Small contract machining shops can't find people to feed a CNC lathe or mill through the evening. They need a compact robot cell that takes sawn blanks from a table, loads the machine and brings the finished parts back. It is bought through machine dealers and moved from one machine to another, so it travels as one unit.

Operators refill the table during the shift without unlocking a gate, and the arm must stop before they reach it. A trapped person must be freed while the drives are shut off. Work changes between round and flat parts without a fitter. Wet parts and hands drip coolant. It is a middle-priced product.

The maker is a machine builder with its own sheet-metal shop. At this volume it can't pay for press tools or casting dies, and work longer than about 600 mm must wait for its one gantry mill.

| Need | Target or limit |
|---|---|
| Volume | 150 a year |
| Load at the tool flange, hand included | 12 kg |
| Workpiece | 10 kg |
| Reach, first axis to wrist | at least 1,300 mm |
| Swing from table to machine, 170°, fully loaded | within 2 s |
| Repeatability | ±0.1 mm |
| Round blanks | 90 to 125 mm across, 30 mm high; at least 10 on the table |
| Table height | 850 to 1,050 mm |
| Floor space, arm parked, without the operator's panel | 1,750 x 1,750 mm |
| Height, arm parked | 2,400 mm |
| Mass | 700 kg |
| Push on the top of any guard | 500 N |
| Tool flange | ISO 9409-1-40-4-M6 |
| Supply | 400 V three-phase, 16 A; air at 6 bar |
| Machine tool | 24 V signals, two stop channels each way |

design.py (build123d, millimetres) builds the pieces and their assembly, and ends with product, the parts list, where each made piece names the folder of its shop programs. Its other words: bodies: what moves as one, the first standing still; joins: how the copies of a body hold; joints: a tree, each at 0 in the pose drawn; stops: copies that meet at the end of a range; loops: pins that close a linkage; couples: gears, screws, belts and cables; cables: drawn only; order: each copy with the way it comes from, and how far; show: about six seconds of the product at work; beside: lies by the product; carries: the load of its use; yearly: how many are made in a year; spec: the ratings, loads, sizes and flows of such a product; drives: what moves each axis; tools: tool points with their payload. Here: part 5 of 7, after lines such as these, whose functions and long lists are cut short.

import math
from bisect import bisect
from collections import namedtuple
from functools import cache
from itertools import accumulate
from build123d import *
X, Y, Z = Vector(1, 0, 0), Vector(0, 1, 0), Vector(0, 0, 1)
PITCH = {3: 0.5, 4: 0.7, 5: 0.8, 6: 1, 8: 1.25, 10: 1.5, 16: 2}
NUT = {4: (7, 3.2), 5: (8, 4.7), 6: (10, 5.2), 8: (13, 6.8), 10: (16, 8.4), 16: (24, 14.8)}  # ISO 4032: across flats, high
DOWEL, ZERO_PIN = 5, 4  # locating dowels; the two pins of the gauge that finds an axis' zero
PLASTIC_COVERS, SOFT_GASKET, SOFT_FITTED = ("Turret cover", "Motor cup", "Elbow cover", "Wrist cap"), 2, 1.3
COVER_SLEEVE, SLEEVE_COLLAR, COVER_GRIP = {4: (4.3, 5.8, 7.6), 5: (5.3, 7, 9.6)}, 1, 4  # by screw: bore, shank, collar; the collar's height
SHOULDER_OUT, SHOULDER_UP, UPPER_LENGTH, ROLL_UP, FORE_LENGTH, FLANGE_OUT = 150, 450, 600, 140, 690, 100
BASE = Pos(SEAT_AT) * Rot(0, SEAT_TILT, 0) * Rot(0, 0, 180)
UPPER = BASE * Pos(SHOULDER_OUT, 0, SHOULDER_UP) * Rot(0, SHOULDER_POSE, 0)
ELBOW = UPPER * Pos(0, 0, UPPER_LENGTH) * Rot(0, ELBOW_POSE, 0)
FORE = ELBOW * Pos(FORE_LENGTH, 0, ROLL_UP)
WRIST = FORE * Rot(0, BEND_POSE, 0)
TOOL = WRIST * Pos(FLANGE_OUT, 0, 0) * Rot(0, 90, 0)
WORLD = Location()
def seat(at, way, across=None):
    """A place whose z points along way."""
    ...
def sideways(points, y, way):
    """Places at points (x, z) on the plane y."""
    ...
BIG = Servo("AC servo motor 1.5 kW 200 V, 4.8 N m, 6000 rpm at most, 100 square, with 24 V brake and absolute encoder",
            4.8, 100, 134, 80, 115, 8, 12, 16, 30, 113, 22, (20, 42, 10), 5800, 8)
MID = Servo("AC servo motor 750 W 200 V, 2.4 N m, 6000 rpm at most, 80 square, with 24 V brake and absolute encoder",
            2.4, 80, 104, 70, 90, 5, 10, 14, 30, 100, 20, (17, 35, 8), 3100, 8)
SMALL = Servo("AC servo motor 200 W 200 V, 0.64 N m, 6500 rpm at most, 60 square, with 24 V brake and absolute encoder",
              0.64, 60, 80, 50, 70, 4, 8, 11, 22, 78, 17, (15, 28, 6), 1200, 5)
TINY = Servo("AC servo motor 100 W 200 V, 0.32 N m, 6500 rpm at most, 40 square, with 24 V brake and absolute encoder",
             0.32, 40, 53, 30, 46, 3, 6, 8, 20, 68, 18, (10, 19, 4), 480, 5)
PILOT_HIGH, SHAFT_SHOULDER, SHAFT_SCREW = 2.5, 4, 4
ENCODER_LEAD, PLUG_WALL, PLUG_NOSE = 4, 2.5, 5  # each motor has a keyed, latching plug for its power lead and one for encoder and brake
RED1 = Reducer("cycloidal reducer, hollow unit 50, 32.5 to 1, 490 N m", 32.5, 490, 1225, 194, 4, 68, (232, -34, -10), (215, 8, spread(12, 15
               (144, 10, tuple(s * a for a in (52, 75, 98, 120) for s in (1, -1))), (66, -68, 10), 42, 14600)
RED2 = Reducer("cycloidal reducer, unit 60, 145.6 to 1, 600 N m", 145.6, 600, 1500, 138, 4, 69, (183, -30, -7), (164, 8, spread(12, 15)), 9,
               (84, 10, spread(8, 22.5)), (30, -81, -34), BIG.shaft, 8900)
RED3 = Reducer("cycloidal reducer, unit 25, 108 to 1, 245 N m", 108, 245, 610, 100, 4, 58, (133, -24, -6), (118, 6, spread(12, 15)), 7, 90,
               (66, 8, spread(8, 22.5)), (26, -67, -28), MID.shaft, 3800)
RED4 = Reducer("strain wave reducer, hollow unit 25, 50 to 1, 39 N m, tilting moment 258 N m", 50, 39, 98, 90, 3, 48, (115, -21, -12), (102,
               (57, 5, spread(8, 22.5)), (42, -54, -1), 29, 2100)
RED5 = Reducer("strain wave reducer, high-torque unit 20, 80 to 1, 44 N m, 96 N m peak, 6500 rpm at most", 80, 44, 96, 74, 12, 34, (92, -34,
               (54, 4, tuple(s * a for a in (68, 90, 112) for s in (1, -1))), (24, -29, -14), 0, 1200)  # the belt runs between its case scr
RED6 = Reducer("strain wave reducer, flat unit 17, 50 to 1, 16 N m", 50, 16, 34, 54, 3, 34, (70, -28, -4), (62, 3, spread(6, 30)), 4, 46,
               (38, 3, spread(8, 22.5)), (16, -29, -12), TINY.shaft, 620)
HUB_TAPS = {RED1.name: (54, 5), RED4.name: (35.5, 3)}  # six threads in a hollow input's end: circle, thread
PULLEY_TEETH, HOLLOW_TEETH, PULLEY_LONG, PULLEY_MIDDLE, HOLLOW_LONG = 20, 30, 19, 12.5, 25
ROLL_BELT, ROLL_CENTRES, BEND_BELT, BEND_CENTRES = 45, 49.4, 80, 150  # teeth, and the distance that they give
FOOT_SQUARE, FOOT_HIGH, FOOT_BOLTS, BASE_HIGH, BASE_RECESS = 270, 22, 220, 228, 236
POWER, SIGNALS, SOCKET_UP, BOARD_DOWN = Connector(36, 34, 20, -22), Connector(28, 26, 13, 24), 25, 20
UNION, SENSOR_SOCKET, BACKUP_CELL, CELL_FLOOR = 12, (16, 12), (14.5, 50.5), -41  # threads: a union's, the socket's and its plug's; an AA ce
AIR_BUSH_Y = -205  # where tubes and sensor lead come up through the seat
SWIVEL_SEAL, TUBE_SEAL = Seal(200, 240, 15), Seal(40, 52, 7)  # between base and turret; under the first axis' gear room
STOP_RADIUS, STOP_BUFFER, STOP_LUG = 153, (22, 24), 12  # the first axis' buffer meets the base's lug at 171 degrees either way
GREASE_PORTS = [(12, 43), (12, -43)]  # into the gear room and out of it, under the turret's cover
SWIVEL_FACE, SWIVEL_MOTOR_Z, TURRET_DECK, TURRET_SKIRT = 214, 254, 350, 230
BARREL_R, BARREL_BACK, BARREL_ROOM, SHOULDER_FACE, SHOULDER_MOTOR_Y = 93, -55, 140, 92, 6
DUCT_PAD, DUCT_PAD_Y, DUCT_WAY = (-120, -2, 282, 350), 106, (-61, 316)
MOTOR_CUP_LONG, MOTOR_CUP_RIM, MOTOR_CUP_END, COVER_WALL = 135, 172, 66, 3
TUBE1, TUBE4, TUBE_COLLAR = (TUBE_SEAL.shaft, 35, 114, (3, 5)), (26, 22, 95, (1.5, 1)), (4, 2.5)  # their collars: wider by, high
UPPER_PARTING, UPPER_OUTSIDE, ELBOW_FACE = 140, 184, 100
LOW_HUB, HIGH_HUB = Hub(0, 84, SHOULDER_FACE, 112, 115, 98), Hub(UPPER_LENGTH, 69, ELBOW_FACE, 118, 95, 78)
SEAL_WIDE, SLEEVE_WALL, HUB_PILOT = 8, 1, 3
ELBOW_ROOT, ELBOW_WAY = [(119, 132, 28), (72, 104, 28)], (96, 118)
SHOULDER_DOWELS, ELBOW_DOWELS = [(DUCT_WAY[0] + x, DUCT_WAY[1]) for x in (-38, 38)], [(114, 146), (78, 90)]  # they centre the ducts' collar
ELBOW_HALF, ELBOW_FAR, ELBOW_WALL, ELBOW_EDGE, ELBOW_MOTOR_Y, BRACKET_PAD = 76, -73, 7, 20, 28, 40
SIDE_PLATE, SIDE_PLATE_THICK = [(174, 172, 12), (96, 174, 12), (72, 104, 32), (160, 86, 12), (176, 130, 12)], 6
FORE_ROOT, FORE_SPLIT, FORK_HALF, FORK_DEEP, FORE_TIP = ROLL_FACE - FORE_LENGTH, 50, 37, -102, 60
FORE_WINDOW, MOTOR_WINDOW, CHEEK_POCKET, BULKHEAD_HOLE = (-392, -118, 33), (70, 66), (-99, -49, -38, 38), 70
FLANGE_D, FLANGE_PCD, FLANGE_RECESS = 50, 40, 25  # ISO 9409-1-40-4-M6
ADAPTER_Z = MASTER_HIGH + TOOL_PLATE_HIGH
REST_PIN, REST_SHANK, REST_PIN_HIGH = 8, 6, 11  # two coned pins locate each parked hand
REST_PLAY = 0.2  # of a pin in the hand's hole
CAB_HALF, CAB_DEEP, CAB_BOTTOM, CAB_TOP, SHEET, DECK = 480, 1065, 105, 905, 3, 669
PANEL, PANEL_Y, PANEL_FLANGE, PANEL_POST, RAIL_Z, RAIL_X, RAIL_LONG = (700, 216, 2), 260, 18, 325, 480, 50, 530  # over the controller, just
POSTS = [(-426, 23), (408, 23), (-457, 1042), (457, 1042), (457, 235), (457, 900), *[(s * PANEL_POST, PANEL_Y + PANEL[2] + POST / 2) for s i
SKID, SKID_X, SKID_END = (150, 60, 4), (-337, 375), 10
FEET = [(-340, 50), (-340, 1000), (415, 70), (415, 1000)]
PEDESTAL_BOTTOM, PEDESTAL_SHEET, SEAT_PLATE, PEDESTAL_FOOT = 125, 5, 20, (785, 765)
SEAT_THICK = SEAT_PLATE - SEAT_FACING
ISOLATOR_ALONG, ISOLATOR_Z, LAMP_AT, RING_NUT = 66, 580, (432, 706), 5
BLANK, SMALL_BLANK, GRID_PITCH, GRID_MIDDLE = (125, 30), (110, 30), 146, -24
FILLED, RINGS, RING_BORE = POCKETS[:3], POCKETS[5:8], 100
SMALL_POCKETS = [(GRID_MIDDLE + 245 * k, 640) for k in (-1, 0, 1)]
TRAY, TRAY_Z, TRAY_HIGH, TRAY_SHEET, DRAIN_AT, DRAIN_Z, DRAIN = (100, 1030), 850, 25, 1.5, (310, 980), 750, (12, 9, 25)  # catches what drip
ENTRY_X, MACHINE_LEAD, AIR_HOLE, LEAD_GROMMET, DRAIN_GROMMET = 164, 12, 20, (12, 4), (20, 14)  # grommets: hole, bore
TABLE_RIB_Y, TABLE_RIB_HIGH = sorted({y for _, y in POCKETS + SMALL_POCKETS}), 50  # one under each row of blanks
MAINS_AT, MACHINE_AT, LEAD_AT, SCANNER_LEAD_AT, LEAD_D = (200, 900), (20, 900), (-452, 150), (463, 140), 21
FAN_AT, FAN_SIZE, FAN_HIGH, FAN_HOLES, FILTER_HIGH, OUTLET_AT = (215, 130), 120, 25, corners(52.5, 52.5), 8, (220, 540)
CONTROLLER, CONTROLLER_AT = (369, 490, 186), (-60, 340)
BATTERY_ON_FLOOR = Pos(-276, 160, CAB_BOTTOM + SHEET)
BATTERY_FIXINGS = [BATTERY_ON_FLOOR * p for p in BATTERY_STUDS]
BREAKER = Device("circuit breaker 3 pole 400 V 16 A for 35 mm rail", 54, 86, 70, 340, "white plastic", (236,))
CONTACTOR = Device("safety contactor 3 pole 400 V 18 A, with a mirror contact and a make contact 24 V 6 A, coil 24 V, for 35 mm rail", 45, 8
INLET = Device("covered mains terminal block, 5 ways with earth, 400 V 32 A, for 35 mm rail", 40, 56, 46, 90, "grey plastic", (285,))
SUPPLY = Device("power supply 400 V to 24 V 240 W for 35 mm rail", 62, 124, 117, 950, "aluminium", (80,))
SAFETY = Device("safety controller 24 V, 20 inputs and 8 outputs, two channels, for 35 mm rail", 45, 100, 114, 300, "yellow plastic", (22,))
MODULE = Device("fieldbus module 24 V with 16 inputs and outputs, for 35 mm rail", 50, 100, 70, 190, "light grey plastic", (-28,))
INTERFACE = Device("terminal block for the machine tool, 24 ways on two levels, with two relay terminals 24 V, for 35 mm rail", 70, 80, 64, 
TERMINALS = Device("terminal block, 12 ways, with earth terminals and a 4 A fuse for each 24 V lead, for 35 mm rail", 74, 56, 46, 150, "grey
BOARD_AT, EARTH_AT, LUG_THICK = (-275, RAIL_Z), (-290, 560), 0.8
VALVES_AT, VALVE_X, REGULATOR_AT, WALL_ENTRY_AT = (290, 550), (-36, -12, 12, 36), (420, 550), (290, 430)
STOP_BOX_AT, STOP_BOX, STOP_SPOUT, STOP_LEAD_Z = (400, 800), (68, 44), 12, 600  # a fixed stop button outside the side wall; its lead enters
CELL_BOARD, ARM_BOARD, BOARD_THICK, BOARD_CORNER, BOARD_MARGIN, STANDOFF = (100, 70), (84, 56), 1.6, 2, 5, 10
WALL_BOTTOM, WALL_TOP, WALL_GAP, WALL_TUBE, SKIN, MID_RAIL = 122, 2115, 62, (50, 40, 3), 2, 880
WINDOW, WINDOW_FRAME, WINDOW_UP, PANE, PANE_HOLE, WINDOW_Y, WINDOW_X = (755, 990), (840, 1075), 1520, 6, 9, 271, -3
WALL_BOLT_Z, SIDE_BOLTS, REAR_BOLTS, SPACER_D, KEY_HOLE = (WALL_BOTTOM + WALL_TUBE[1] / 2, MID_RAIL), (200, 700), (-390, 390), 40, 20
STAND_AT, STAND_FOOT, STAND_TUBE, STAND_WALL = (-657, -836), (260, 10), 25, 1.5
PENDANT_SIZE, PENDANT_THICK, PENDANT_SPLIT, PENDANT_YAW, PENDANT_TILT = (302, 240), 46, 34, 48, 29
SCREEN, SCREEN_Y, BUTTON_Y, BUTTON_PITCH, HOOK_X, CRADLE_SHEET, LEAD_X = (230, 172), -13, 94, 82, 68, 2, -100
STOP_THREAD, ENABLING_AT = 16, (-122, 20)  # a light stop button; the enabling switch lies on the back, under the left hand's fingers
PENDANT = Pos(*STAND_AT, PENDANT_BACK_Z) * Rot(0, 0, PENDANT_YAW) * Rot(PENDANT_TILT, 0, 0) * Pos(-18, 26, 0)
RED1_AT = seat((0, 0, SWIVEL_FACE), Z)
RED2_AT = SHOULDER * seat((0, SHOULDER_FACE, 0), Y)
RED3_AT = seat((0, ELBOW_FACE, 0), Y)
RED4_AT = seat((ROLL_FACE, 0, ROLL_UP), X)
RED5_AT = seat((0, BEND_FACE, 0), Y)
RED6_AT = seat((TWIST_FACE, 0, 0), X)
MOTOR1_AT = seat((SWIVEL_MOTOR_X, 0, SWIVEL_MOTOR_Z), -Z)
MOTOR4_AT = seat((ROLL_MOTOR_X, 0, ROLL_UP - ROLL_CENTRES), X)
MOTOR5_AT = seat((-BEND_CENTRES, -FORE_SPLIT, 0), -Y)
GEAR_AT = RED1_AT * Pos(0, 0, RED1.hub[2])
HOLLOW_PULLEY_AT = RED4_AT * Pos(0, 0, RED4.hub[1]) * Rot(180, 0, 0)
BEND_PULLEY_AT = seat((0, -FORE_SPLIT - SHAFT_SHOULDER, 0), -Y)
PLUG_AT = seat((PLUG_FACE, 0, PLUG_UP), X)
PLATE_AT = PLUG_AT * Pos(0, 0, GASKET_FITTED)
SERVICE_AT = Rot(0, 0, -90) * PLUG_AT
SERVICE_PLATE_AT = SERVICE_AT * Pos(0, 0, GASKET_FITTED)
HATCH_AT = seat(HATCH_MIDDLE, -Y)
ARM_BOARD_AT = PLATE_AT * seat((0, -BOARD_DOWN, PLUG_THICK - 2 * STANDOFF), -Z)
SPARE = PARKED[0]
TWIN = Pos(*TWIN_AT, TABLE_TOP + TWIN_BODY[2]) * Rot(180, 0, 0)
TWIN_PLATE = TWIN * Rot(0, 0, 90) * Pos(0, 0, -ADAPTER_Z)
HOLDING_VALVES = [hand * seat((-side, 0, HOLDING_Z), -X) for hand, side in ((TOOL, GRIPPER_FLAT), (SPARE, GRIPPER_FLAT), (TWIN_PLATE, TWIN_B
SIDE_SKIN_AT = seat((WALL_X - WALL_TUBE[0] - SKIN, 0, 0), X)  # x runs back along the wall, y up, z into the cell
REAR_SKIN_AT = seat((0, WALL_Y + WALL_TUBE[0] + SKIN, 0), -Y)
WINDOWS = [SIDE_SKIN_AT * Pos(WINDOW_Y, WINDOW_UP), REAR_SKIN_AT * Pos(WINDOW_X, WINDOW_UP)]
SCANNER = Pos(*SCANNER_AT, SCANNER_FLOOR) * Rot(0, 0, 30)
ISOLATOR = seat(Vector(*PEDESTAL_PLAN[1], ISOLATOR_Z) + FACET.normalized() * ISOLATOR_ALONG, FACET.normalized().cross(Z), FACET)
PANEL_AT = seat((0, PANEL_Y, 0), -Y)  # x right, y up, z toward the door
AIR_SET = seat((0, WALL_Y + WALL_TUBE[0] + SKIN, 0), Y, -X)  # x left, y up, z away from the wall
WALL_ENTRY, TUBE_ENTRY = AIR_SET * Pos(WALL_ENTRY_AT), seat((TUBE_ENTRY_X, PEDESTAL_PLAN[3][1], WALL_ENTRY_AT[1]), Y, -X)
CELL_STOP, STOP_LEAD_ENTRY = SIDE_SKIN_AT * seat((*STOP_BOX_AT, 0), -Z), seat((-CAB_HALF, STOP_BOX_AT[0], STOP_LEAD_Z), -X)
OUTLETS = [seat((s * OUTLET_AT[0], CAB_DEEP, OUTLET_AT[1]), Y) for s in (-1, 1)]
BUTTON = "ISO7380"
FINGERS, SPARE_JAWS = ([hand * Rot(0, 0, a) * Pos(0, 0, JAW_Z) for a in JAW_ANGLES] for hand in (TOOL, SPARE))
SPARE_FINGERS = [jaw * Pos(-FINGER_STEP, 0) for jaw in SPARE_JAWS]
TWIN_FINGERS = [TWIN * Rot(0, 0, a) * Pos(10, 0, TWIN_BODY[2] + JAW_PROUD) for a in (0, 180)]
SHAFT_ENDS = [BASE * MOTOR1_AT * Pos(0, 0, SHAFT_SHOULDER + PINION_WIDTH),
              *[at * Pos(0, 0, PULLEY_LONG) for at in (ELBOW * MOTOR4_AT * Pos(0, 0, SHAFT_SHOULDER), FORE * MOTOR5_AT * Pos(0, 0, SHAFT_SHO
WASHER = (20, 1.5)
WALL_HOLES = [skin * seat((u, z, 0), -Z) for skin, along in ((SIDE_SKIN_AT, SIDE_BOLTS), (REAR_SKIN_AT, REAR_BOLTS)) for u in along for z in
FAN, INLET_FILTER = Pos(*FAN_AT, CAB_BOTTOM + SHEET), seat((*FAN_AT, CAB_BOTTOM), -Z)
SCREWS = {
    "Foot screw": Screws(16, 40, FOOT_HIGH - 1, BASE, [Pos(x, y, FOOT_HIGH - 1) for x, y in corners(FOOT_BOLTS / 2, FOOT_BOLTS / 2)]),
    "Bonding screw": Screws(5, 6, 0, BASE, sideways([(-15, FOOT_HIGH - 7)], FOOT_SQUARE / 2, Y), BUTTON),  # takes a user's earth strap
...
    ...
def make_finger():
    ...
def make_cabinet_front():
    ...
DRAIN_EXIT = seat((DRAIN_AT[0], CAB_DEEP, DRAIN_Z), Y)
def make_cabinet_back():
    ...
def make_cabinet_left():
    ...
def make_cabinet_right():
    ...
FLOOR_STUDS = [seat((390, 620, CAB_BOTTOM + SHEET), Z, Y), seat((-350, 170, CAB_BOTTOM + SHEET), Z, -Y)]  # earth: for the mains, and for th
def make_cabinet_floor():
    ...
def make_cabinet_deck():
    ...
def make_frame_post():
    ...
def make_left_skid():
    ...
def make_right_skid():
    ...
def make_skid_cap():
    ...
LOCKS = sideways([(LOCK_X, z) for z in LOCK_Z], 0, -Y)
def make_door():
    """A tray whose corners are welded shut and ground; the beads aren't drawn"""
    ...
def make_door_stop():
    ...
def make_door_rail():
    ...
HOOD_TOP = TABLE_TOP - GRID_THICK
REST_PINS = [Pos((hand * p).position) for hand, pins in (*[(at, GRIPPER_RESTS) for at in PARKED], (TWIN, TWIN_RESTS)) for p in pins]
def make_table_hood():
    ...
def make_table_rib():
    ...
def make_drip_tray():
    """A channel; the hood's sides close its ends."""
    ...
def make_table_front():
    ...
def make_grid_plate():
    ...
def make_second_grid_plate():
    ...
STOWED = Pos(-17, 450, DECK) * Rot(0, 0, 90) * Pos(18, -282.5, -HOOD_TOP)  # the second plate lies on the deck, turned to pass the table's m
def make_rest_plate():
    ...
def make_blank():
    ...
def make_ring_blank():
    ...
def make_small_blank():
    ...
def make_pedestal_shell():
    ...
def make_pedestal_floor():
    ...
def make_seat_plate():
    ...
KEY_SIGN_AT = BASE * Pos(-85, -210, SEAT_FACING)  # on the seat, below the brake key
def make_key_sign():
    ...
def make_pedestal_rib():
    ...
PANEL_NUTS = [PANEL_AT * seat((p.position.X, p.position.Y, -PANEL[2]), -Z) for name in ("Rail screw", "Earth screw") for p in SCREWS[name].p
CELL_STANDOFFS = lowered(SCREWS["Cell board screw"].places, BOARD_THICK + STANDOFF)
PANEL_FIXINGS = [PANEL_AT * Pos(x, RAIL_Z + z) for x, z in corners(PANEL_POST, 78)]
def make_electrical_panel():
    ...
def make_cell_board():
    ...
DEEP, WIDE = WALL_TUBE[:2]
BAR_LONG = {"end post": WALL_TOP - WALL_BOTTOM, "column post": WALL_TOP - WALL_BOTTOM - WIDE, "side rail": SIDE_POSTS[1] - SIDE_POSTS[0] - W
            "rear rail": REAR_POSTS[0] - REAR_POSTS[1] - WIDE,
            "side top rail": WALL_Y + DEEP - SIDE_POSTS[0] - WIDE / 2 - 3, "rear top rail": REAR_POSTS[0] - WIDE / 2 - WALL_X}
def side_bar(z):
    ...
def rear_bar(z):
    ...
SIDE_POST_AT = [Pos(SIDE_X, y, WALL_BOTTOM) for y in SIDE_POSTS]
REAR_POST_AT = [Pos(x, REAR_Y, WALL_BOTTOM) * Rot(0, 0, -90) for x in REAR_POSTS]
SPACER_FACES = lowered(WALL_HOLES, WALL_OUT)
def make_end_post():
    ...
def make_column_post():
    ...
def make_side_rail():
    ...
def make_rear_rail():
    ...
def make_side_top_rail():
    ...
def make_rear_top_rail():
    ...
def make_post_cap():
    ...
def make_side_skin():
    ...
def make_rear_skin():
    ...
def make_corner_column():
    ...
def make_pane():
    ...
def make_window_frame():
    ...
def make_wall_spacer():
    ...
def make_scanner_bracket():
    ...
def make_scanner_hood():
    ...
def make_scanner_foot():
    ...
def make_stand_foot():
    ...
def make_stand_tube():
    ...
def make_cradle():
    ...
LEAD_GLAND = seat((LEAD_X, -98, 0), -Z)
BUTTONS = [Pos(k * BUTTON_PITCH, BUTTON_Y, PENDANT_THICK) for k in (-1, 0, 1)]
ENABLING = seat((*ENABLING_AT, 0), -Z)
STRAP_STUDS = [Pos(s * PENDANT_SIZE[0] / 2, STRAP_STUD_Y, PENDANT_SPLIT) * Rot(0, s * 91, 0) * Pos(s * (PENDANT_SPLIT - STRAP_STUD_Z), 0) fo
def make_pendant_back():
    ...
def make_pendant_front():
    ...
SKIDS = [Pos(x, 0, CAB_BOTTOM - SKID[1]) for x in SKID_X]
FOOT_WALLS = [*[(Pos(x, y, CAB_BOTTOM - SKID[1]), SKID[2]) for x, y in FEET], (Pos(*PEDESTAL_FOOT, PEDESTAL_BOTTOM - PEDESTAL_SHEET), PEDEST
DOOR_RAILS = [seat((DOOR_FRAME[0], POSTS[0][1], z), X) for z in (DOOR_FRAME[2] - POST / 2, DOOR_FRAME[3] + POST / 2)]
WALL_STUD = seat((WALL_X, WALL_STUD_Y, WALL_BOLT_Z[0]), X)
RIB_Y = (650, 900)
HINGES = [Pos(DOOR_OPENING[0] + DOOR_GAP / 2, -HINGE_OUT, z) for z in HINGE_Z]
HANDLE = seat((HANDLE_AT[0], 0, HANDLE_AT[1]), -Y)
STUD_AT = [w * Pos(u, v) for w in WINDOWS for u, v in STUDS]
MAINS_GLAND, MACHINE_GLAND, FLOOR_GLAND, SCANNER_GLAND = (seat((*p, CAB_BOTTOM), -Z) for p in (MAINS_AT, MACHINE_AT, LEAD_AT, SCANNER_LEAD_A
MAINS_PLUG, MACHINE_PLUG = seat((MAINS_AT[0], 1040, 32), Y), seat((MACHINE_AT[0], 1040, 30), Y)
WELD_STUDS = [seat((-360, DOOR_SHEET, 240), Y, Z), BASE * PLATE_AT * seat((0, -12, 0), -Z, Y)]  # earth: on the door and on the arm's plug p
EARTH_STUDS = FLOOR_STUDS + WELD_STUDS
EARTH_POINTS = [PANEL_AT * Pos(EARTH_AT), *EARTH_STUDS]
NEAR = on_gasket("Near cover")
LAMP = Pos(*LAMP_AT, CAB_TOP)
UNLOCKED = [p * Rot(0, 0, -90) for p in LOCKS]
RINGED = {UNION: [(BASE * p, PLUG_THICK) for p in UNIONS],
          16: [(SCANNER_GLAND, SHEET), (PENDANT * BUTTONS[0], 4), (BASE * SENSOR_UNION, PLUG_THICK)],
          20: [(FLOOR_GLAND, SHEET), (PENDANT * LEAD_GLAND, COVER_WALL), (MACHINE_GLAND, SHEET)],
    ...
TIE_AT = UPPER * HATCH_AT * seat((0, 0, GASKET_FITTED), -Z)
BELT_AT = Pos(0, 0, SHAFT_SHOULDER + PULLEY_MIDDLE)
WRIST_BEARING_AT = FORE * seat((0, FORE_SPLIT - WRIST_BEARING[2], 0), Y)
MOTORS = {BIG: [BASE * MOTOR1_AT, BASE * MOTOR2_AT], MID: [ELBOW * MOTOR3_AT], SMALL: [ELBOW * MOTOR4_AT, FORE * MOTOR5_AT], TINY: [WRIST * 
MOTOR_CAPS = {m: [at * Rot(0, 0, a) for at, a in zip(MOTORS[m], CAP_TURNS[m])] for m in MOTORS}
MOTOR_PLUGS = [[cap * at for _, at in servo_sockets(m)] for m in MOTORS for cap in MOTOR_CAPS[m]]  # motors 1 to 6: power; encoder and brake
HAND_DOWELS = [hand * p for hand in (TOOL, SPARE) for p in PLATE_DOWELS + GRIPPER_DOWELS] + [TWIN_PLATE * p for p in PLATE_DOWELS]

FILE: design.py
REDUCERS = {"Swivel": (RED1, BASE * RED1_AT), "Shoulder": (RED2, BASE * RED2_AT), "Elbow": (RED3, ELBOW * RED3_AT),
            "Roll": (RED4, ELBOW * RED4_AT), "Bend": (RED5, FORE * RED5_AT), "Twist": (RED6, WRIST * RED6_AT)}


def copies(piece, places):
    return [p * piece for p in places]


def ring_nuts(thread):
    return [p * Pos(0, 0, -wall - RING_NUT) * make_ring_nut(thread) for p, wall in RINGED[thread]]


def clinch_nuts(name):
    return copies(make_clinch_nut(SCREWS[name].d), [SCREWS[name].frame * p for p in clinch_places(name)])


def servo_bearings(m):
    _, front, _, rear, _ = servo_layout(m)
    return [p * Pos(0, 0, z) for p in MOTORS[m] for z in (front, rear)]


if __name__ == "__main__":
    assembly = Compound(children=[
        WORLD * make_cabinet_floor(),  # Cabinet floor-1
        WORLD * make_cabinet_front(),  # Cabinet front-1
        WORLD * make_cabinet_back(),  # Cabinet back-1
        WORLD * make_cabinet_left(),  # Cabinet left-1
        WORLD * make_cabinet_right(),  # Cabinet right-1
        WORLD * make_cabinet_deck(),  # Cabinet deck-1
        WORLD * make_pedestal_shell(),  # Pedestal shell-1
        WORLD * make_pedestal_floor(),  # Pedestal floor-1
        WORLD * make_door(),  # Door-1
        WORLD * make_table_hood(),  # Table hood-1
        WORLD * make_table_front(),  # Table front-1
        *copies(make_table_rib(), [Pos(0, y) for y in TABLE_RIB_Y]),  # Table rib
        WORLD * make_drip_tray(),  # Drip tray-1
        seat((*DRAIN_AT, TRAY_Z), -Z) * make_sleeve(*DRAIN),  # Drain nipple-1
        WORLD * make_grid_plate(),  # Grid plate-1
        WORLD * make_rest_plate(),  # Rest plate-1
        STOWED * make_second_grid_plate(),  # Second grid plate-1
        *copies(make_rest_pin(), REST_PINS),  # Rest pin
        WORLD * make_electrical_panel(),  # Electrical panel-1
        WORLD * make_corner_column(),  # Corner column-1
        WORLD * make_scanner_bracket(),  # Scanner bracket-1
        WORLD * make_scanner_hood(),  # Scanner hood-1
        WORLD * make_scanner_foot(),  # Scanner foot-1
        *copies(make_frame_post(), [Pos(x, y, CAB_BOTTOM + SHEET) for x, y in POSTS]),  # Frame post
        SKIDS[0] * make_left_skid(),  # Left skid-1
        SKIDS[1] * make_right_skid(),  # Right skid-1
        *copies(make_skid_cap(), [s * Pos(0, SKID_END) for s in SKIDS]),  # Skid cap
        *copies(make_nut(16), [p * Pos(0, 0, wall) for p, wall in FOOT_WALLS]),  # Foot nut
        *copies(make_nut(16), [p * Pos(0, 0, -NUT[16][1]) for p, _ in FOOT_WALLS]),  # Foot lock nut
        *copies(make_levelling_foot(80, anchored=True), [Pos(p) for p in FEET]),  # Levelling foot
        Pos(PEDESTAL_FOOT) * make_levelling_foot(150),  # Long levelling foot-1
        *copies(make_pedestal_rib(), [Pos(0, y) for y in RIB_Y]),  # Pedestal rib
        BASE * make_seat_plate(),  # Seat plate-1
        KEY_SIGN_AT * make_key_sign(),  # Key sign-1
        BASE * make_cable_entry(),  # Cable entry-1
        BASE * Pos(0, AIR_BUSH_Y, -SEAT_THICK) * make_sleeve(AIR_HOLE + 0.8, 14, SEAT_PLATE),  # Air bush-1
        *copies(make_grommet(*LEAD_GROMMET), [Pos(*LAMP_AT, DECK), STOP_LEAD_ENTRY]),  # Grommet
        DRAIN_EXIT * make_grommet(*DRAIN_GROMMET),  # Drain grommet-1
        *copies(make_tube_entry(), [TUBE_ENTRY, WALL_ENTRY]),  # Tube entry
        CELL_STOP * make_stop_box(),  # Stop box-1
        CELL_STOP * Pos(0, 0, STOP_BOX[1]) * make_stop_mushroom(),  # Box mushroom-1
        *copies(make_sleeve(10, 0, 20), [BASE * p for p in lowered(FOOT_DOWELS, 10)]),  # Foot dowel
        *copies(make_hinge_half(False), HINGES),  # Frame hinge
        *copies(make_hinge_half(True), HINGES),  # Door hinge
        *copies(make_lock_housing(), LOCKS),  # Lock housing
        *copies(make_lock_spindle(), UNLOCKED),  # Lock spindle
        *copies(make_lock_tongue(), UNLOCKED),  # Lock tongue
        HANDLE * make_handle(),  # Handle-1
        *copies(make_door_rail(), DOOR_RAILS),  # Door rail
        WORLD * make_door_stop(),  # Door stop-1
        WORLD * make_door_gasket(),  # Door gasket-1
        *copies(make_nut(5), lowered(SCREWS["Handle screw"].places, SCREWS["Handle screw"].grip + NUT[5][1])),  # Handle nut
        *clinch_nuts("Scanner bracket screw"),  # Scanner bracket nut
        *clinch_nuts("Controller screw"),  # Controller nut
        *copies(make_sleeve(6, 0, 12), lowered(PANEL_FIXINGS, PANEL[2])),  # Panel stud
        *copies(make_nut(6), PANEL_FIXINGS),  # Panel nut
        *clinch_nuts("Outlet screw"),  # Outlet nut
        *clinch_nuts("Fan screw"),  # Fan nut
        *clinch_nuts("Table screw"),  # Table nut
        *clinch_nuts("Grid screw"),  # Grid nut
        *clinch_nuts("Column screw"),  # Column nut
        *clinch_nuts("Air set screw"),  # Air set nut
        *clinch_nuts("Stop box screw"),  # Stop box nut
        *copies(make_clinch_nut(4), PANEL_NUTS),  # Clinch nut
        ISOLATOR * make_isolator(),  # Isolator-1
        ISOLATOR * make_isolator_contacts(),  # Isolator contacts-1
        LAMP * make_panel_device(LAMP_CROWN),  # Signal lamp-1
        MAINS_GLAND * make_gland(25, 14),  # Mains gland-1
        SCANNER_GLAND * make_gland(16, 8),  # Small gland-1
        MACHINE_GLAND * make_gland(20, MACHINE_LEAD),  # Machine gland-1
        *copies(make_gland(20, LEAD_D), [FLOOR_GLAND, PENDANT * LEAD_GLAND]),  # Conduit gland
        MAINS_PLUG * make_mains_plug(),  # Mains plug-1
        MACHINE_PLUG * make_machine_plug(),  # Machine plug-1
        *ring_nuts(UNION),  # Ring nut M12
        *ring_nuts(16),  # Ring nut M16
        *ring_nuts(20),  # Ring nut M20
        *ring_nuts(22),  # Ring nut M22
        *ring_nuts(25),  # Ring nut M25
        *ring_nuts(SIGNALS.thread),  # Ring nut M28
        *ring_nuts(POWER.thread),  # Ring nut M36
        Pos(*CONTROLLER_AT, CAB_BOTTOM + SHEET) * make_controller(),  # Controller-1
        PANEL_AT * Pos(RAIL_X, RAIL_Z) * make_din_rail(),  # Din rail-1
        *copies(make_sleeve(4, 0, 12), lowered(FLOOR_STUDS, SHEET)),  # Clinch stud
        *copies(make_sleeve(4, 0, 12), lowered(BATTERY_FIXINGS, SHEET)),  # Battery stud
        *copies(make_nut(4), lowered(BATTERY_FIXINGS, -SHEET)),  # Battery nut
        BATTERY_ON_FLOOR * make_release_battery(),  # Release battery-1
        *copies(make_sleeve(4, 0, 10), WELD_STUDS),  # Weld stud
        *copies(make_sleeve(8, 4.3, LUG_THICK), EARTH_POINTS),  # Earth lock washer
        *copies(make_earth_lug(), lowered(EARTH_POINTS, -LUG_THICK)),  # Earth lug
        *copies(make_nut(4), lowered(EARTH_STUDS, -2 * LUG_THICK)),  # Earth nut
        *rail_devices(INLET),  # Mains terminal
        *rail_devices(BREAKER),  # Breaker
        *rail_devices(CONTACTOR),  # Contactor
        *rail_devices(SUPPLY),  # Power supply
        *rail_devices(SAFETY),  # Safety controller
        *rail_devices(MODULE),  # Fieldbus module
        *rail_devices(INTERFACE),  # Machine terminals
        *rail_devices(TERMINALS),  # Terminal block
        AIR_SET * Pos(VALVES_AT) * make_valve_island(),  # Valve island-1
        AIR_SET * Pos(REGULATOR_AT) * make_regulator(),  # Regulator-1
        PANEL_AT * Pos(*BOARD_AT, STANDOFF - PANEL[2]) * make_cell_board(),  # Cell board-1
        *copies(make_sleeve(4.2, 3, STANDOFF), [PANEL_AT * p for p in CELL_STANDOFFS]),  # Cell standoff
        *copies(make_filter(), [INLET_FILTER, *OUTLETS]),  # Filter
        *copies(make_nut(4), [INLET_FILTER * Pos(x, y, FILTER_HIGH) for x, y in FAN_HOLES]),  # Filter nut
        FAN * make_fan(),  # Fan-1
        *copies(make_blank(), [Pos(x, y, HOOD_TOP) for x, y in FILLED]),  # Blank
        *copies(make_ring_blank(), [Pos(x, y, HOOD_TOP) for x, y in RINGS]),  # Ring blank
        *copies(make_small_blank(), [Pos(x, y, HOOD_TOP) for x, y in SMALL_POCKETS]),  # Small blank
        *copies(make_wall_spacer(), [p * Rot(180, 0, 0) for p in SPACER_FACES]),  # Wall spacer
        *copies(make_rubber_plug(KEY_HOLE, SKIN + WALL_TUBE[2], 0.6), WALL_HOLES),  # Wall plug
        *copies(make_end_post(), [SIDE_POST_AT[0], REAR_POST_AT[0]]),  # End post
        *copies(make_column_post(), [SIDE_POST_AT[1], REAR_POST_AT[1]]),  # Column post
        *copies(make_post_cap(), [p * Pos(0, 0, BAR_LONG["end post"]) for p in (SIDE_POST_AT[0], REAR_POST_AT[0])]),  # Post cap
        *copies(make_side_rail(), map(side_bar, WALL_BOLT_Z)),  # Side rail
        *copies(make_rear_rail(), map(rear_bar, WALL_BOLT_Z)),  # Rear rail
        side_bar(WALL_TOP - WIDE / 2) * make_side_top_rail(),  # Side top rail-1
        rear_bar(WALL_TOP - WIDE / 2) * make_rear_top_rail(),  # Rear top rail-1
        SIDE_SKIN_AT * make_side_skin(),  # Side skin-1
        REAR_SKIN_AT * make_rear_skin(),  # Rear skin-1
        *copies(make_pane(), lowered(WINDOWS, -SKIN)),  # Pane
        *copies(make_window_frame(), lowered(WINDOWS, -SKIN - PANE)),  # Window frame
        *copies(make_sleeve(6, 0, 16), STUD_AT),  # Window stud
        *copies(make_cap_nut(), lowered(STUD_AT, -SKIN - PANE - SHEET)),  # Cap nut
        WALL_STUD * make_sleeve(10, 0, 16),  # Wall stud-1
        WALL_STUD * make_nut(10),  # Wall nut-1
        SCANNER * make_scanner_base(),  # Scanner base-1
        SCANNER * make_scanner_body(),  # Scanner body-1
        SCANNER * make_scanner_display(),  # Scanner display-1
        SCANNER * make_scanner_window(),  # Scanner window-1
        SCANNER * make_scanner_cap(),  # Scanner cap-1
        Pos(STAND_AT) * make_stand_foot(),  # Stand foot-1
        Pos(*STAND_AT, STAND_FOOT[1]) * Rot(0, 0, PENDANT_YAW) * make_stand_tube(),  # Stand tube-1
        PENDANT * make_cradle(),  # Cradle-1
        PENDANT * make_pendant_back(),  # Pendant back-1
        PENDANT * make_pendant_front(),  # Pendant front-1
        *copies(make_insert(), [PENDANT * p for p in lowered(SCREWS["Pendant screw"].places, SCREWS["Pendant screw"].grip)]),  # Pendant insert
        PENDANT * Pos(0, SCREEN_Y, PENDANT_THICK) * make_screen(),  # Screen-1
        PENDANT * BUTTONS[0] * make_panel_device(STOP_COLLAR, STOP_THREAD),  # Stop switch-1
        PENDANT * BUTTONS[0] * make_stop_mushroom(),  # Stop mushroom-1
        PENDANT * BUTTONS[1] * make_panel_device(RESET_CROWN),  # Reset button-1
        PENDANT * BUTTONS[2] * make_panel_device(KEY_CROWN),  # Selector switch-1
        PENDANT * BUTTONS[2] * make_selector_knob(),  # Selector knob-1
        PENDANT * ENABLING * make_panel_device(ENABLING_CROWN),  # Enabling switch-1
        *copies(make_strap_stud(), [PENDANT * p for p in STRAP_STUDS]),  # Strap stud
        *copies(make_nut(4), [PENDANT * p for p in lowered(STRAP_STUDS, COVER_WALL + NUT[4][1])]),  # Strap nut
        BASE * make_base(),  # Base-1
        *copies(make_plug_gasket(), [BASE * PLUG_AT, BASE * SERVICE_AT]),  # Plug gasket
        BASE * SERVICE_PLATE_AT * make_service_plate(),  # Service plate-1
        BASE * RELEASE_KEY * make_panel_device(KEY_CROWN),  # Release selector-1
        BASE * RELEASE_KEY * make_selector_knob(),  # Release knob-1
        BASE * RELEASE_BUTTON * make_panel_device(RESET_CROWN),  # Release button-1
        BASE * BATTERY * make_battery_holder(),  # Battery holder-1
        BASE * BATTERY * make_backup_cell(),  # Backup cell-1
        BASE * BATTERY * make_battery_cap(),  # Battery cap-1
        *copies(make_air_union(), [BASE * p for p in UNIONS]),  # Air union
        BASE * SENSOR_UNION * make_sensor_socket(),  # Sensor socket-1
        BASE * SENSOR_UNION * make_sensor_plug(),  # Sensor plug-1
        BASE * PLATE_AT * make_plug_plate(),  # Plug plate-1
        BASE * PLUG_SOCKETS[POWER] * make_harness_socket(POWER),  # Power socket-1
        BASE * PLUG_SOCKETS[SIGNALS] * make_harness_socket(SIGNALS),  # Harness socket-1
        BASE * PLUG_SOCKETS[POWER] * make_harness_plug(POWER),  # Power plug-1
        BASE * PLUG_SOCKETS[SIGNALS] * make_harness_plug(SIGNALS),  # Harness plug-1
        *copies(make_sleeve(4.2, 3, 2 * STANDOFF), [BASE * p for p in ARM_STANDOFFS]),  # Arm standoff
        BASE * ARM_BOARD_AT * make_arm_board(),  # Arm board-1
        BASE * GEAR_AT * make_swivel_gear(),  # Swivel gear-1
        BASE * MOTOR1_AT * Pos(0, 0, SHAFT_SHOULDER) * make_swivel_pinion(),  # Swivel pinion-1
        BASE * Pos(0, 0, SWIVEL_MOTOR_Z) * make_swivel_tube(),  # Swivel tube-1
        BASE * make_turret(),  # Turret-1

        BASE * Pos(0, 0, BASE_HIGH - SWIVEL_SEAL.wide) * make_lip_seal(SWIVEL_SEAL),  # Swivel seal-1
        BASE * RED1_AT * Pos(0, 0, RED1.hub[1] + TUBE_SEAL.wide) * Rot(180, 0, 0) * make_lip_seal(TUBE_SEAL),  # Tube seal-1
        BASE * Pos(*GREASE_PORTS[0], SWIVEL_MOTOR_Z) * make_grease_nipple(),  # Grease nipple-1
        BASE * seat((0, -STOP_RADIUS, TURRET_SKIRT), -Z) * make_stop_buffer(),  # Stop buffer-1
        under("Turret cover") * make_turret_gasket(),  # Turret gasket-1
        on_gasket("Turret cover") * make_turret_cover(),  # Turret cover-1
        *cover_sleeves("Turret cover"),  # Turret cover sleeve
        under("Motor cup") * make_cup_gasket(),  # Cup gasket-1
        on_gasket("Motor cup") * make_motor_cup(),  # Motor cup-1
        *cover_sleeves("Motor cup"),  # Motor cup sleeve
        BASE * make_shoulder_duct(),  # Shoulder duct-1
        *copies(make_sleeve(DOWEL, 0, 12), [BASE * p for p in sideways(SHOULDER_DOWELS, DUCT_PAD_Y - 6, Y)]),  # Shoulder dowel
        BASE * seat((SHOULDER_OUT, COLLAR_END, SHOULDER_UP), Y) * make_wear_sleeve(LOW_HUB),  # Shoulder sleeve-1
        under("Shoulder lid") * make_shoulder_lid_gasket(),  # Shoulder lid gasket-1
        on_gasket("Shoulder lid") * make_shoulder_lid(),  # Shoulder lid-1
        UPPER * make_upper_arm(),  # Upper arm-1
        UPPER * HATCH_AT * make_hatch_gasket(),  # Hatch gasket-1
        on_gasket("Arm hatch") * HATCH_AT * make_arm_hatch(),  # Arm hatch-1
        TIE_AT * make_sleeve(4, 0, 10),  # Tie stud-1
        TIE_AT * make_harness_tie(),  # Harness tie-1
        UPPER * seat((0, UPPER_OUTSIDE - SEAL_WIDE, 0), Y) * make_lip_seal(duct_seal(LOW_HUB)),  # Shoulder duct seal-1
        UPPER * seat((0, UPPER_OUTSIDE - SEAL_WIDE, UPPER_LENGTH), Y) * make_lip_seal(duct_seal(HIGH_HUB)),  # Elbow duct seal-1
        ELBOW * make_elbow_housing(),  # Elbow housing-1
        under("Elbow cover") * make_elbow_cover_gasket(),  # Elbow cover gasket-1
        on_gasket("Elbow cover") * make_elbow_cover(),  # Elbow cover-1
        *cover_sleeves("Elbow cover"),  # Elbow cover sleeve
        ELBOW * make_side_plate(),  # Side plate-1
        ELBOW * across(*ELBOW_WAY) * Pos(0, 0, ELBOW_HALF) * make_sleeve(CABLE_HOLE + 0.8, CABLE_HOLE - 3, SIDE_PLATE_THICK),  # Harness bush-1
        ELBOW * make_elbow_duct(),  # Elbow duct-1
        *copies(make_sleeve(DOWEL, 0, 20), [ELBOW * p for p in sideways(ELBOW_DOWELS, ELBOW_HALF - 7, Y)]),  # Elbow dowel
        ELBOW * seat((0, COLLAR_END, 0), Y) * make_wear_sleeve(HIGH_HUB),  # Elbow sleeve-1
        under("Elbow lid") * make_elbow_lid_gasket(),  # Elbow lid gasket-1
        on_gasket("Elbow lid") * make_elbow_lid(),  # Elbow lid-1
        ELBOW * make_roll_bracket(),  # Roll bracket-1
        ELBOW * HOLLOW_PULLEY_AT * make_hollow_pulley(),  # Hollow pulley-1
        *copies(make_pulley(False), lowered(SHAFT_ENDS[1:3], PULLEY_LONG)),  # Pulley
        FORE * BEND_PULLEY_AT * make_pulley(True),  # Flanged pulley-1
        *copies(make_sleeve(WASHER[0], 4.3, WASHER[1]), SHAFT_ENDS),  # Shaft washer
        ELBOW * MOTOR4_AT * BELT_AT * Rot(0, 0, 90) * make_belt(ROLL_BELT, HOLLOW_TEETH, ROLL_CENTRES),  # Roll belt-1
        FORE * MOTOR5_AT * BELT_AT * make_belt(BEND_BELT, PULLEY_TEETH, BEND_CENTRES),  # Bend belt-1
        FORE * make_forearm(),  # Forearm-1
        under("Near cover") * make_near_gasket(),  # Near gasket-1
        on_gasket("Near cover") * make_near_cover(),  # Near cover-1
        under("Far cover") * make_far_gasket(),  # Far gasket-1
        on_gasket("Far cover") * make_far_cover(),  # Far cover-1
        FORE * ROOT_RING_AT * make_root_ring(),  # Root ring-1
        FORE * ROOT_RING_AT * Pos(0, 0, TUBE_COLLAR[1]) * make_roll_tube(),  # Roll tube-1
        FORE * seat((FORK_DEEP, 0, 0), X) * make_rubber_plug(BULKHEAD_HOLE, 8, 2),  # Bulkhead plug-1
        FORE * MOTOR5_AT * make_bend_plate(),  # Bend plate-1
        *copies(make_air_fitting(True), [NEAR * p for p in OUTER_PORTS[:3]]),  # Air elbow
        *copies(make_air_fitting(False), [NEAR * p for p in INNER_PORTS[:3]]),  # Air fitting
        NEAR * OUTER_PORTS[3] * make_sensor_gland(),  # Sensor gland-1
        WRIST_BEARING_AT * make_bearing_ring(True),  # Wrist bearing outer ring-1
        WRIST_BEARING_AT * make_bearing_ring(False),  # Wrist bearing inner ring-1
        WRIST * make_wrist_housing(),  # Wrist housing-1
        under("Wrist cap") * make_wrist_gasket(),  # Wrist gasket-1
        on_gasket("Wrist cap") * make_wrist_cap(),  # Wrist cap-1
        *cover_sleeves("Wrist cap"),  # Wrist cap sleeve
        WRIST * PIVOT_AT * make_wrist_pivot(),  # Wrist pivot-1
        WRIST * RED6_AT * make_tool_flange(),  # Tool flange-1
        *copies(make_servo_frame(BIG), MOTORS[BIG]),  # Big servo frame
        *copies(make_servo_stator(BIG), MOTORS[BIG]),  # Big servo stator
        *copies(make_servo_rotor(BIG), MOTORS[BIG]),  # Big servo rotor
        *copies(make_servo_brake(BIG), MOTORS[BIG]),  # Big servo brake
        *copies(make_servo_encoder(BIG), MOTOR_CAPS[BIG]),  # Big servo encoder
        *copies(make_servo_bearing(BIG), servo_bearings(BIG)),  # Big servo bearing
        *copies(make_servo_frame(MID), MOTORS[MID]),  # Mid servo frame
        *copies(make_servo_stator(MID), MOTORS[MID]),  # Mid servo stator
        *copies(make_servo_rotor(MID), MOTORS[MID]),  # Mid servo rotor
        *copies(make_servo_brake(MID), MOTORS[MID]),  # Mid servo brake
        *copies(make_servo_encoder(MID), MOTOR_CAPS[MID]),  # Mid servo encoder
        *copies(make_servo_bearing(MID), servo_bearings(MID)),  # Mid servo bearing
        *copies(make_servo_frame(SMALL), MOTORS[SMALL]),  # Small servo frame
        *copies(make_servo_stator(SMALL), MOTORS[SMALL]),  # Small servo stator
        *copies(make_servo_rotor(SMALL), MOTORS[SMALL]),  # Small servo rotor
        *copies(make_servo_brake(SMALL), MOTORS[SMALL]),  # Small servo brake
        *copies(make_servo_encoder(SMALL), MOTOR_CAPS[SMALL]),  # Small servo encoder
        *copies(make_servo_bearing(SMALL), servo_bearings(SMALL)),  # Small servo bearing
        *copies(make_servo_frame(TINY), MOTORS[TINY]),  # Tiny servo frame
        *copies(make_servo_stator(TINY), MOTORS[TINY]),  # Tiny servo stator
        *copies(make_servo_rotor(TINY), MOTORS[TINY]),  # Tiny servo rotor
        *copies(make_servo_brake(TINY), MOTORS[TINY]),  # Tiny servo brake
        *copies(make_servo_encoder(TINY), MOTOR_CAPS[TINY]),  # Tiny servo encoder
        *copies(make_servo_bearing(TINY), servo_bearings(TINY)),  # Tiny servo bearing
        *copies(make_servo_plug(BIG.lead), [power for power, _ in MOTOR_PLUGS[:3]]),  # Big motor plug
        *copies(make_servo_plug(SMALL.lead), [power for power, _ in MOTOR_PLUGS[3:]]),  # Small motor plug
        *copies(make_servo_plug(ENCODER_LEAD), [encoder for _, encoder in MOTOR_PLUGS]),  # Encoder plug
        REDUCERS["Swivel"][1] * make_reducer_case(RED1),  # Swivel reducer case-1
        REDUCERS["Swivel"][1] * make_reducer_seal(RED1),  # Swivel reducer seal-1
        REDUCERS["Swivel"][1] * make_reducer_output(RED1),  # Swivel reducer output-1
        REDUCERS["Swivel"][1] * make_reducer_input(RED1),  # Swivel reducer input-1
        REDUCERS["Shoulder"][1] * make_reducer_case(RED2),  # Shoulder reducer case-1
        REDUCERS["Shoulder"][1] * make_reducer_seal(RED2),  # Shoulder reducer seal-1
        UPPER * seat((0, SHOULDER_FACE, 0), Y) * make_reducer_output(RED2),  # Shoulder reducer output-1
        REDUCERS["Shoulder"][1] * make_reducer_input(RED2),  # Shoulder reducer input-1
        REDUCERS["Elbow"][1] * make_reducer_case(RED3),  # Elbow reducer case-1
        REDUCERS["Elbow"][1] * make_reducer_seal(RED3),  # Elbow reducer seal-1
        UPPER * seat((0, ELBOW_FACE, UPPER_LENGTH), Y) * make_reducer_output(RED3),  # Elbow reducer output-1
        REDUCERS["Elbow"][1] * make_reducer_input(RED3),  # Elbow reducer input-1
        REDUCERS["Roll"][1] * make_reducer_case(RED4),  # Roll reducer case-1
        REDUCERS["Roll"][1] * make_reducer_seal(RED4),  # Roll reducer seal-1
        REDUCERS["Roll"][1] * make_reducer_output(RED4),  # Roll reducer output-1
        REDUCERS["Roll"][1] * make_reducer_input(RED4),  # Roll reducer input-1
        REDUCERS["Bend"][1] * make_reducer_case(RED5),  # Bend reducer case-1
        REDUCERS["Bend"][1] * make_reducer_seal(RED5),  # Bend reducer seal-1
        WRIST * RED5_AT * make_reducer_output(RED5),  # Bend reducer output-1
        REDUCERS["Bend"][1] * make_reducer_input(RED5),  # Bend reducer input-1
        REDUCERS["Twist"][1] * make_reducer_case(RED6),  # Twist reducer case-1
        REDUCERS["Twist"][1] * make_reducer_seal(RED6),  # Twist reducer seal-1
        REDUCERS["Twist"][1] * make_reducer_output(RED6),  # Twist reducer output-1
        REDUCERS["Twist"][1] * make_reducer_input(RED6),  # Twist reducer input-1
        TOOL * make_coupling_master(),  # Coupling master-1
        TOOL * Pos(FLANGE_PCD / 2, 0) * make_coupling_dowel(),  # Coupling dowel-1
        *copies(make_tool_plate(), [TOOL, SPARE, TWIN_PLATE]),  # Tool plate
        *copies(make_sleeve(DOWEL, 0, 12), lowered(HAND_DOWELS, 6)),  # Hand dowel
        *copies(make_adapter(), lowered([TOOL, SPARE], -ADAPTER_Z)),  # Adapter
        *copies(make_gripper_body(), [TOOL, SPARE]),  # Gripper body
        *copies(make_gripper_piston(), [TOOL, SPARE]),  # Gripper piston
        *copies(make_gripper_jaw(), FINGERS + SPARE_JAWS),  # Gripper jaw
        TWIN * make_twin_body(),  # Twin body-1
        *copies(make_holding_valve(), HOLDING_VALVES),  # Holding valve
        *copies(make_gripper_jaw(), TWIN_FINGERS),  # Twin jaw
        *copies(make_finger(), FINGERS + SPARE_FINGERS + TWIN_FINGERS),  # Finger
        *screws("Foot screw"),  # Foot screw
        *screws("Bonding screw"),  # Bonding screw
        *screws("Plug plate screw"),  # Plug plate screw
        *screws("Service plate screw"),  # Service plate screw
        *screws("Swivel case screw"),  # Swivel case screw
        *screws("Swivel gear screw"),  # Swivel gear screw
        *screws("Turret screw"),  # Turret screw
        *screws("Stop screw"),  # Stop screw
        *screws("Grease screw"),  # Grease screw
        *screws("Swivel motor screw"),  # Swivel motor screw
        *screws("Turret cover screw"),  # Turret cover screw
        *screws("Shoulder case screw"),  # Shoulder case screw
        *screws("Shoulder motor screw"),  # Shoulder motor screw
        *screws("Motor cup screw"),  # Motor cup screw
        *screws("Lug screw"),  # Lug screw
        *screws("Upper arm screw"),  # Upper arm screw
        *screws("Arm hatch screw"),  # Arm hatch screw
        *screws("Shoulder duct screw"),  # Shoulder duct screw
        *screws("Shoulder lid screw"),  # Shoulder lid screw
        *screws("Crown screw"),  # Crown screw
        *screws("Elbow case screw"),  # Elbow case screw
        *screws("Elbow motor screw"),  # Elbow motor screw
        *screws("Elbow screw"),  # Elbow screw
        *screws("Side plate screw"),  # Side plate screw
        *screws("Pad screw"),  # Pad screw
        *screws("Elbow duct screw"),  # Elbow duct screw
        *screws("Elbow lid screw"),  # Elbow lid screw
        *screws("Elbow cover screw"),  # Elbow cover screw
        *screws("Roll case screw"),  # Roll case screw
        *screws("Hollow pulley screw"),  # Hollow pulley screw
        *screws("Roll motor screw"),  # Roll motor screw
        *screws("Roll bracket screw"),  # Roll bracket screw
        *screws("Forearm screw"),  # Forearm screw
        *screws("Bend case screw"),  # Bend case screw
        *screws("Bend motor screw"),  # Bend motor screw
        *screws("Bend plate screw"),  # Bend plate screw
        *screws("Near cover screw"),  # Near cover screw
        *screws("Port screw"),  # Port screw
        *screws("Far cover screw"),  # Far cover screw
        *screws("Pivot screw"),  # Pivot screw
        *screws("Wrist cap screw"),  # Wrist cap screw
        *screws("Twist motor screw"),  # Twist motor screw
        *screws("Twist case screw"),  # Twist case screw
        *screws("Flange screw"),  # Flange screw
        *screws("Coupling screw"),  # Coupling screw
        *screws("Adapter screw"),  # Adapter screw
        *screws("Gripper screw"),  # Gripper screw
        *screws("Holding valve screw"),  # Holding valve screw
        *screws("Twin screw"),  # Twin screw
        *screws("Finger screw"),  # Finger screw
        *screws("Shaft screw"),  # Shaft screw
        *screws("Table screw"),  # Table screw
        *screws("Grid screw"),  # Grid screw
        *screws("Handle screw"),  # Handle screw
        *screws("Lock screw"),  # Lock screw
        *screws("Wall screw"),  # Wall screw
        *screws("Column screw"),  # Column screw
        *screws("Scanner bracket screw"),  # Scanner bracket screw
        *screws("Scanner screw"),  # Scanner screw
        *screws("Controller screw"),  # Controller screw
        *screws("Rail screw"),  # Rail screw
        *screws("Earth screw"),  # Earth screw
        *screws("Air set screw"),  # Air set screw
        *screws("Stop box screw"),  # Stop box screw
        *screws("Cell board screw"),  # Cell board screw
        *screws("Arm board screw"),  # Arm board screw
        *screws("Fan screw"),  # Fan screw
        *screws("Outlet screw"),  # Outlet screw
        *screws("Isolator screw"),  # Isolator screw
        *screws("Pendant screw"),  # Pendant screw
    ])


# ================================================================ product
STEEL, STAINLESS, IRON, CAST_ALU, ALU, NYLON, MOULDED = "mild steel S235", "stainless steel 304", "cast iron", "aluminium A356", "aluminium 6061-T6", "PA12", "ABS"
SLATE, NIGHT, BLACK, GREY, WHITE = "#4a515e paint", "#2a2e38 paint", "#2b2c2f paint", "#98989b paint", "#eceded paint"


def made(material, finish, *names, **more):
    return {n: {"folder": n.lower().replace(" ", "_"), "material": material, "finish": finish, **more} for n in names}


def bought(name, material, finish, grams, *holes, male=(), fine=(), coupling=()):
    """male: (d, from, to); fine: (d, z), male below z = 0 and female above; coupling: a connector's thread (male, d, from, to)."""
    threads = [{"male": False, "d": h.d, "pitch": PITCH[h.d], "from": tuple(p.position), "to": tuple((p * Pos(0, 0, -h.depth)).position)} for h in holes for p in h.places]
    threads += [{"male": True, "d": d, "pitch": PITCH[d], "from": (0, 0, z0), "to": (0, 0, z1)} for d, z0, z1 in male]
    threads += [{"male": z < 0, "d": d, "pitch": 1.5, "from": (0, 0, 0), "to": (0, 0, z)} for d, z in fine]
    threads += [{"male": out, "d": d, "pitch": 1.5, "from": (0, 0, z0), "to": (0, 0, z1)} for out, d, z0, z1 in coupling]
    return {"bought": name, "material": material, "finish": finish, "grams": grams, **({"threads": threads} if threads else {})}


SERVO_SHARES = {"frame": ("aluminium", "black paint", 0.2), "stator": ("copper and silicon steel", "copper", 0.34), "rotor": ("steel with magnets", "bright steel", 0.18),
                "brake": ("steel", "zinc steel", 0.23), "encoder": ("PBT", "red plastic", 0.026), "bearing": ("bearing steel", "bright steel", 0.012)}
SERVO_NAMES = {"Big": BIG, "Mid": MID, "Small": SMALL, "Tiny": TINY}


def servo_pieces(size, m):
    end = [Holes("thread", SHAFT_SCREW, 11, [Pos(0, 0, m.reach)])] * (m.shaft > 8)
    return {f"{size} servo {part}": bought(m.name, material, finish, round(share * m.grams), *end * (part == "rotor")) for part, (material, finish, share) in SERVO_SHARES.items()}


def reducer_pieces(axis, r):
    return {f"{axis} reducer case": bought(r.name, "alloy steel", "blackened steel", round(0.59 * r.grams), *case_threads(r)),
            f"{axis} reducer seal": bought(r.name, "rubber NBR", "black rubber", round(0.05 * r.output)),
            f"{axis} reducer output": bought(r.name, "bearing steel", "bright steel", round(r.grams * (0.31 if r.name in HUB_TAPS else 0.385)), output_threads(r)),
            f"{axis} reducer input": bought(r.name, "alloy steel", "bright steel", round(r.grams * (0.1 if r.name in HUB_TAPS else 0.025)), *input_threads(r))}


GRIPPER = "centring gripper 100 with double-acting air cylinder 70, three jaws, 10 mm a jaw, 1800 N at 6 bar"
TWIN_GRIPPER = "pneumatic parallel gripper 125, two jaws, 13 mm a jaw, 1080 N at 6 bar"
SCANNER_NAME = "safety laser scanner 24 V 12 W, 275 degrees, warning and stop field"
STOP_NAME = "emergency stop button 16 mm for pendants, latches at 11 N, twist release, 2 NC, 24 V"  # the loose stand tips at 20 N
STOP_BOX_NAME = "emergency stop button in a surface box 68 square, twist release, 2 NC, 24 V"
RELEASE_NAME = "key selector switch 22 mm IP67, off and six ways, break before make, 24 V 2 A"
HOLDER_NAME = "panel battery holder 22 mm IP67 for one AA cell, with screw cap and sprung contact"
SELECTOR_NAME = "key selector switch 22 mm, two positions, 24 V"
HINGE_NAME, LOCK_NAME, BEARING_NAME = "weld-on hinge 12 x 60", "quarter-turn cabinet lock 22, double bit", "thin ball bearing 6813-2RS C3, 65 x 85 x 10"
CONNECTORS = [("Power", POWER, "7 poles of 35 A and 12 of 16 A, 400 V", 130, 260), ("Harness", SIGNALS, "24 poles, 60 V 7 A", 70, 140)]

PIECES = {
    **made(STEEL, SLATE, "Cabinet floor", "Cabinet front", "Cabinet back", "Cabinet left", "Cabinet right", "Cabinet deck", "Frame post", "Pedestal shell", "Pedestal floor",
           "Pedestal rib", "Seat plate", "Door", "Wall spacer", "Scanner bracket", "Scanner hood", "Scanner foot", "Left skid", "Right skid", "Skid cap", "Door stop", "Door rail"),
    **made(STEEL, NIGHT, "End post", "Column post", "Side rail", "Rear rail", "Side top rail", "Rear top rail", "Side skin", "Rear skin", "Window frame"),
    **made(STAINLESS, "brushed stainless steel", "Table hood", "Table front", "Table rib", "Drip tray", "Corner column", "Stand foot", "Stand tube", "Cradle"),
    **made("galvanised steel DX51D", "zinc steel", "Electrical panel"),
    **made("aluminium 5052-H32", "aluminium", "Grid plate", "Rest plate", "Second grid plate"),
    **made("PC", "clear", "Pane"),
    **made(MOULDED, "#55575b plastic", "Pendant back", "Pendant front"),
    **made("FR4", "green", "Cell board", "Arm board"),
    **made(IRON, BLACK, "Base"),
    **made(IRON, GREY, "Turret", "Upper arm"),
    **made(CAST_ALU, WHITE, "Shoulder duct", "Shoulder lid", "Elbow housing", "Elbow duct", "Elbow lid", "Forearm", "Near cover", "Far cover"),
    **made(MOULDED, WHITE, "Motor cup", "Elbow cover"),
    **made(MOULDED, "#c4c5c7 paint", "Turret cover"),
    **made(NYLON, WHITE, "Wrist cap"),
    **made(ALU, WHITE, "Wrist housing"),
    **made(ALU, "#1c1d20 paint", "Adapter"),
    **made(STEEL, BLACK, "Plug plate", "Service plate"),
    **made(STEEL, GREY, "Arm hatch"),
    **made(STEEL, WHITE, "Side plate"),
    **made(STEEL, "zinc steel", "Roll bracket", "Bend plate"),
    **made("case-hardening steel 16MnCr5", "steel", "Swivel gear", "Swivel pinion"),
    **made("steel C45", "blackened steel", "Wrist pivot", "Tool flange", "Swivel tube"),
    **made("structural steel S355", "zinc steel", "Root ring"),
    **made("steel C45", "nickel", "Finger"),
    **made(ALU, "aluminium", "Roll tube"),
    **made("rubber NBR", "grey rubber", "Plug gasket", "Shoulder lid gasket", "Elbow lid gasket", "Near gasket", "Far gasket", "Hatch gasket"),
    **made("foam", "grey rubber", "Turret gasket", "Cup gasket", "Elbow cover gasket", "Wrist gasket"),  # closed-cell NBR, which bears coolant
    **{f"{cover} sleeve": bought(f"collared compression sleeve for M{SCREWS[cover + ' screw'].d}, {COVER_GRIP + SOFT_FITTED:g} long", "steel", "zinc steel", 0.9)
       for cover in PLASTIC_COVERS},
    **{name: {"bought": f"{s.head} M{s.d}x{s.length}", "finish": "blackened steel" if s.head != BUTTON and s.d < 16 else "zinc steel"} for name, s in SCREWS.items()},
    **{k: v for size, m in SERVO_NAMES.items() for k, v in servo_pieces(size, m).items()},
    **{k: v for axis, (r, _) in REDUCERS.items() for k, v in reducer_pieces(axis, r).items()},
    **{name: bought(d.name, "PC", d.colour, d.grams) for name, d in (("Breaker", BREAKER), ("Contactor", CONTACTOR), ("Power supply", SUPPLY), ("Safety controller", SAFETY),
                                                                    ("Fieldbus module", MODULE), ("Terminal block", TERMINALS), ("Mains terminal", INLET),
                                                                    ("Machine terminals", INTERFACE))},
    **{name: {**bought(f"workpiece: sawn billet {d} x {high}", ALU, "aluminium", round(0.00212 * d * d * high)), "prop": True} for name,
       (d, high) in (("Blank", BLANK), ("Small blank", SMALL_BLANK))},
    "Bulkhead plug": bought("rubber blanking plug 70", "rubber NBR", "white rubber", 19),
    "Wall plug": bought("rubber blanking plug 20", "rubber EPDM", "#2a2e38 plastic", 2),
    "Ring blank": {**bought(f"workpiece: ring sawn from tube, {BLANK[0]} x {RING_BORE} x {BLANK[1]}", ALU, "aluminium", 358), "prop": True},
    "Grommet": bought("push-in rubber grommet for a 12 mm hole, 12 x 4, 3 mm panel", "rubber", "black rubber", 1),
    "Drain grommet": bought("push-in rubber grommet for a 20 mm hole, 20 x 14, 3 mm panel", "rubber NBR", "black rubber", 2),
    "Drain nipple": bought("weld-on hose nipple 12 x 9 x 25", STAINLESS, "brushed stainless steel", 10),
    "Tube entry": bought("rubber entry for a 20 mm hole, six ways of 4 and 5 mm", "rubber NBR", "black rubber", 3),
    "Rest pin": bought(f"coned locating pin {REST_PIN - REST_PLAY:g}, press-fit shank 6 p6, hardened", "steel", "bright steel", 5),
    "Stop buffer": bought("stop buffer 22 x 24, polyurethane on a steel sleeve for M10", "steel", "black rubber", 22),
    "Grease nipple": bought("grease nipple DIN 71412 A M6", "steel", "zinc steel", 3, male=[(6, 0, -5.5)]),
    "Swivel seal": bought("shaft seal 200 x 240 x 15", "rubber NBR", "black rubber", 290),
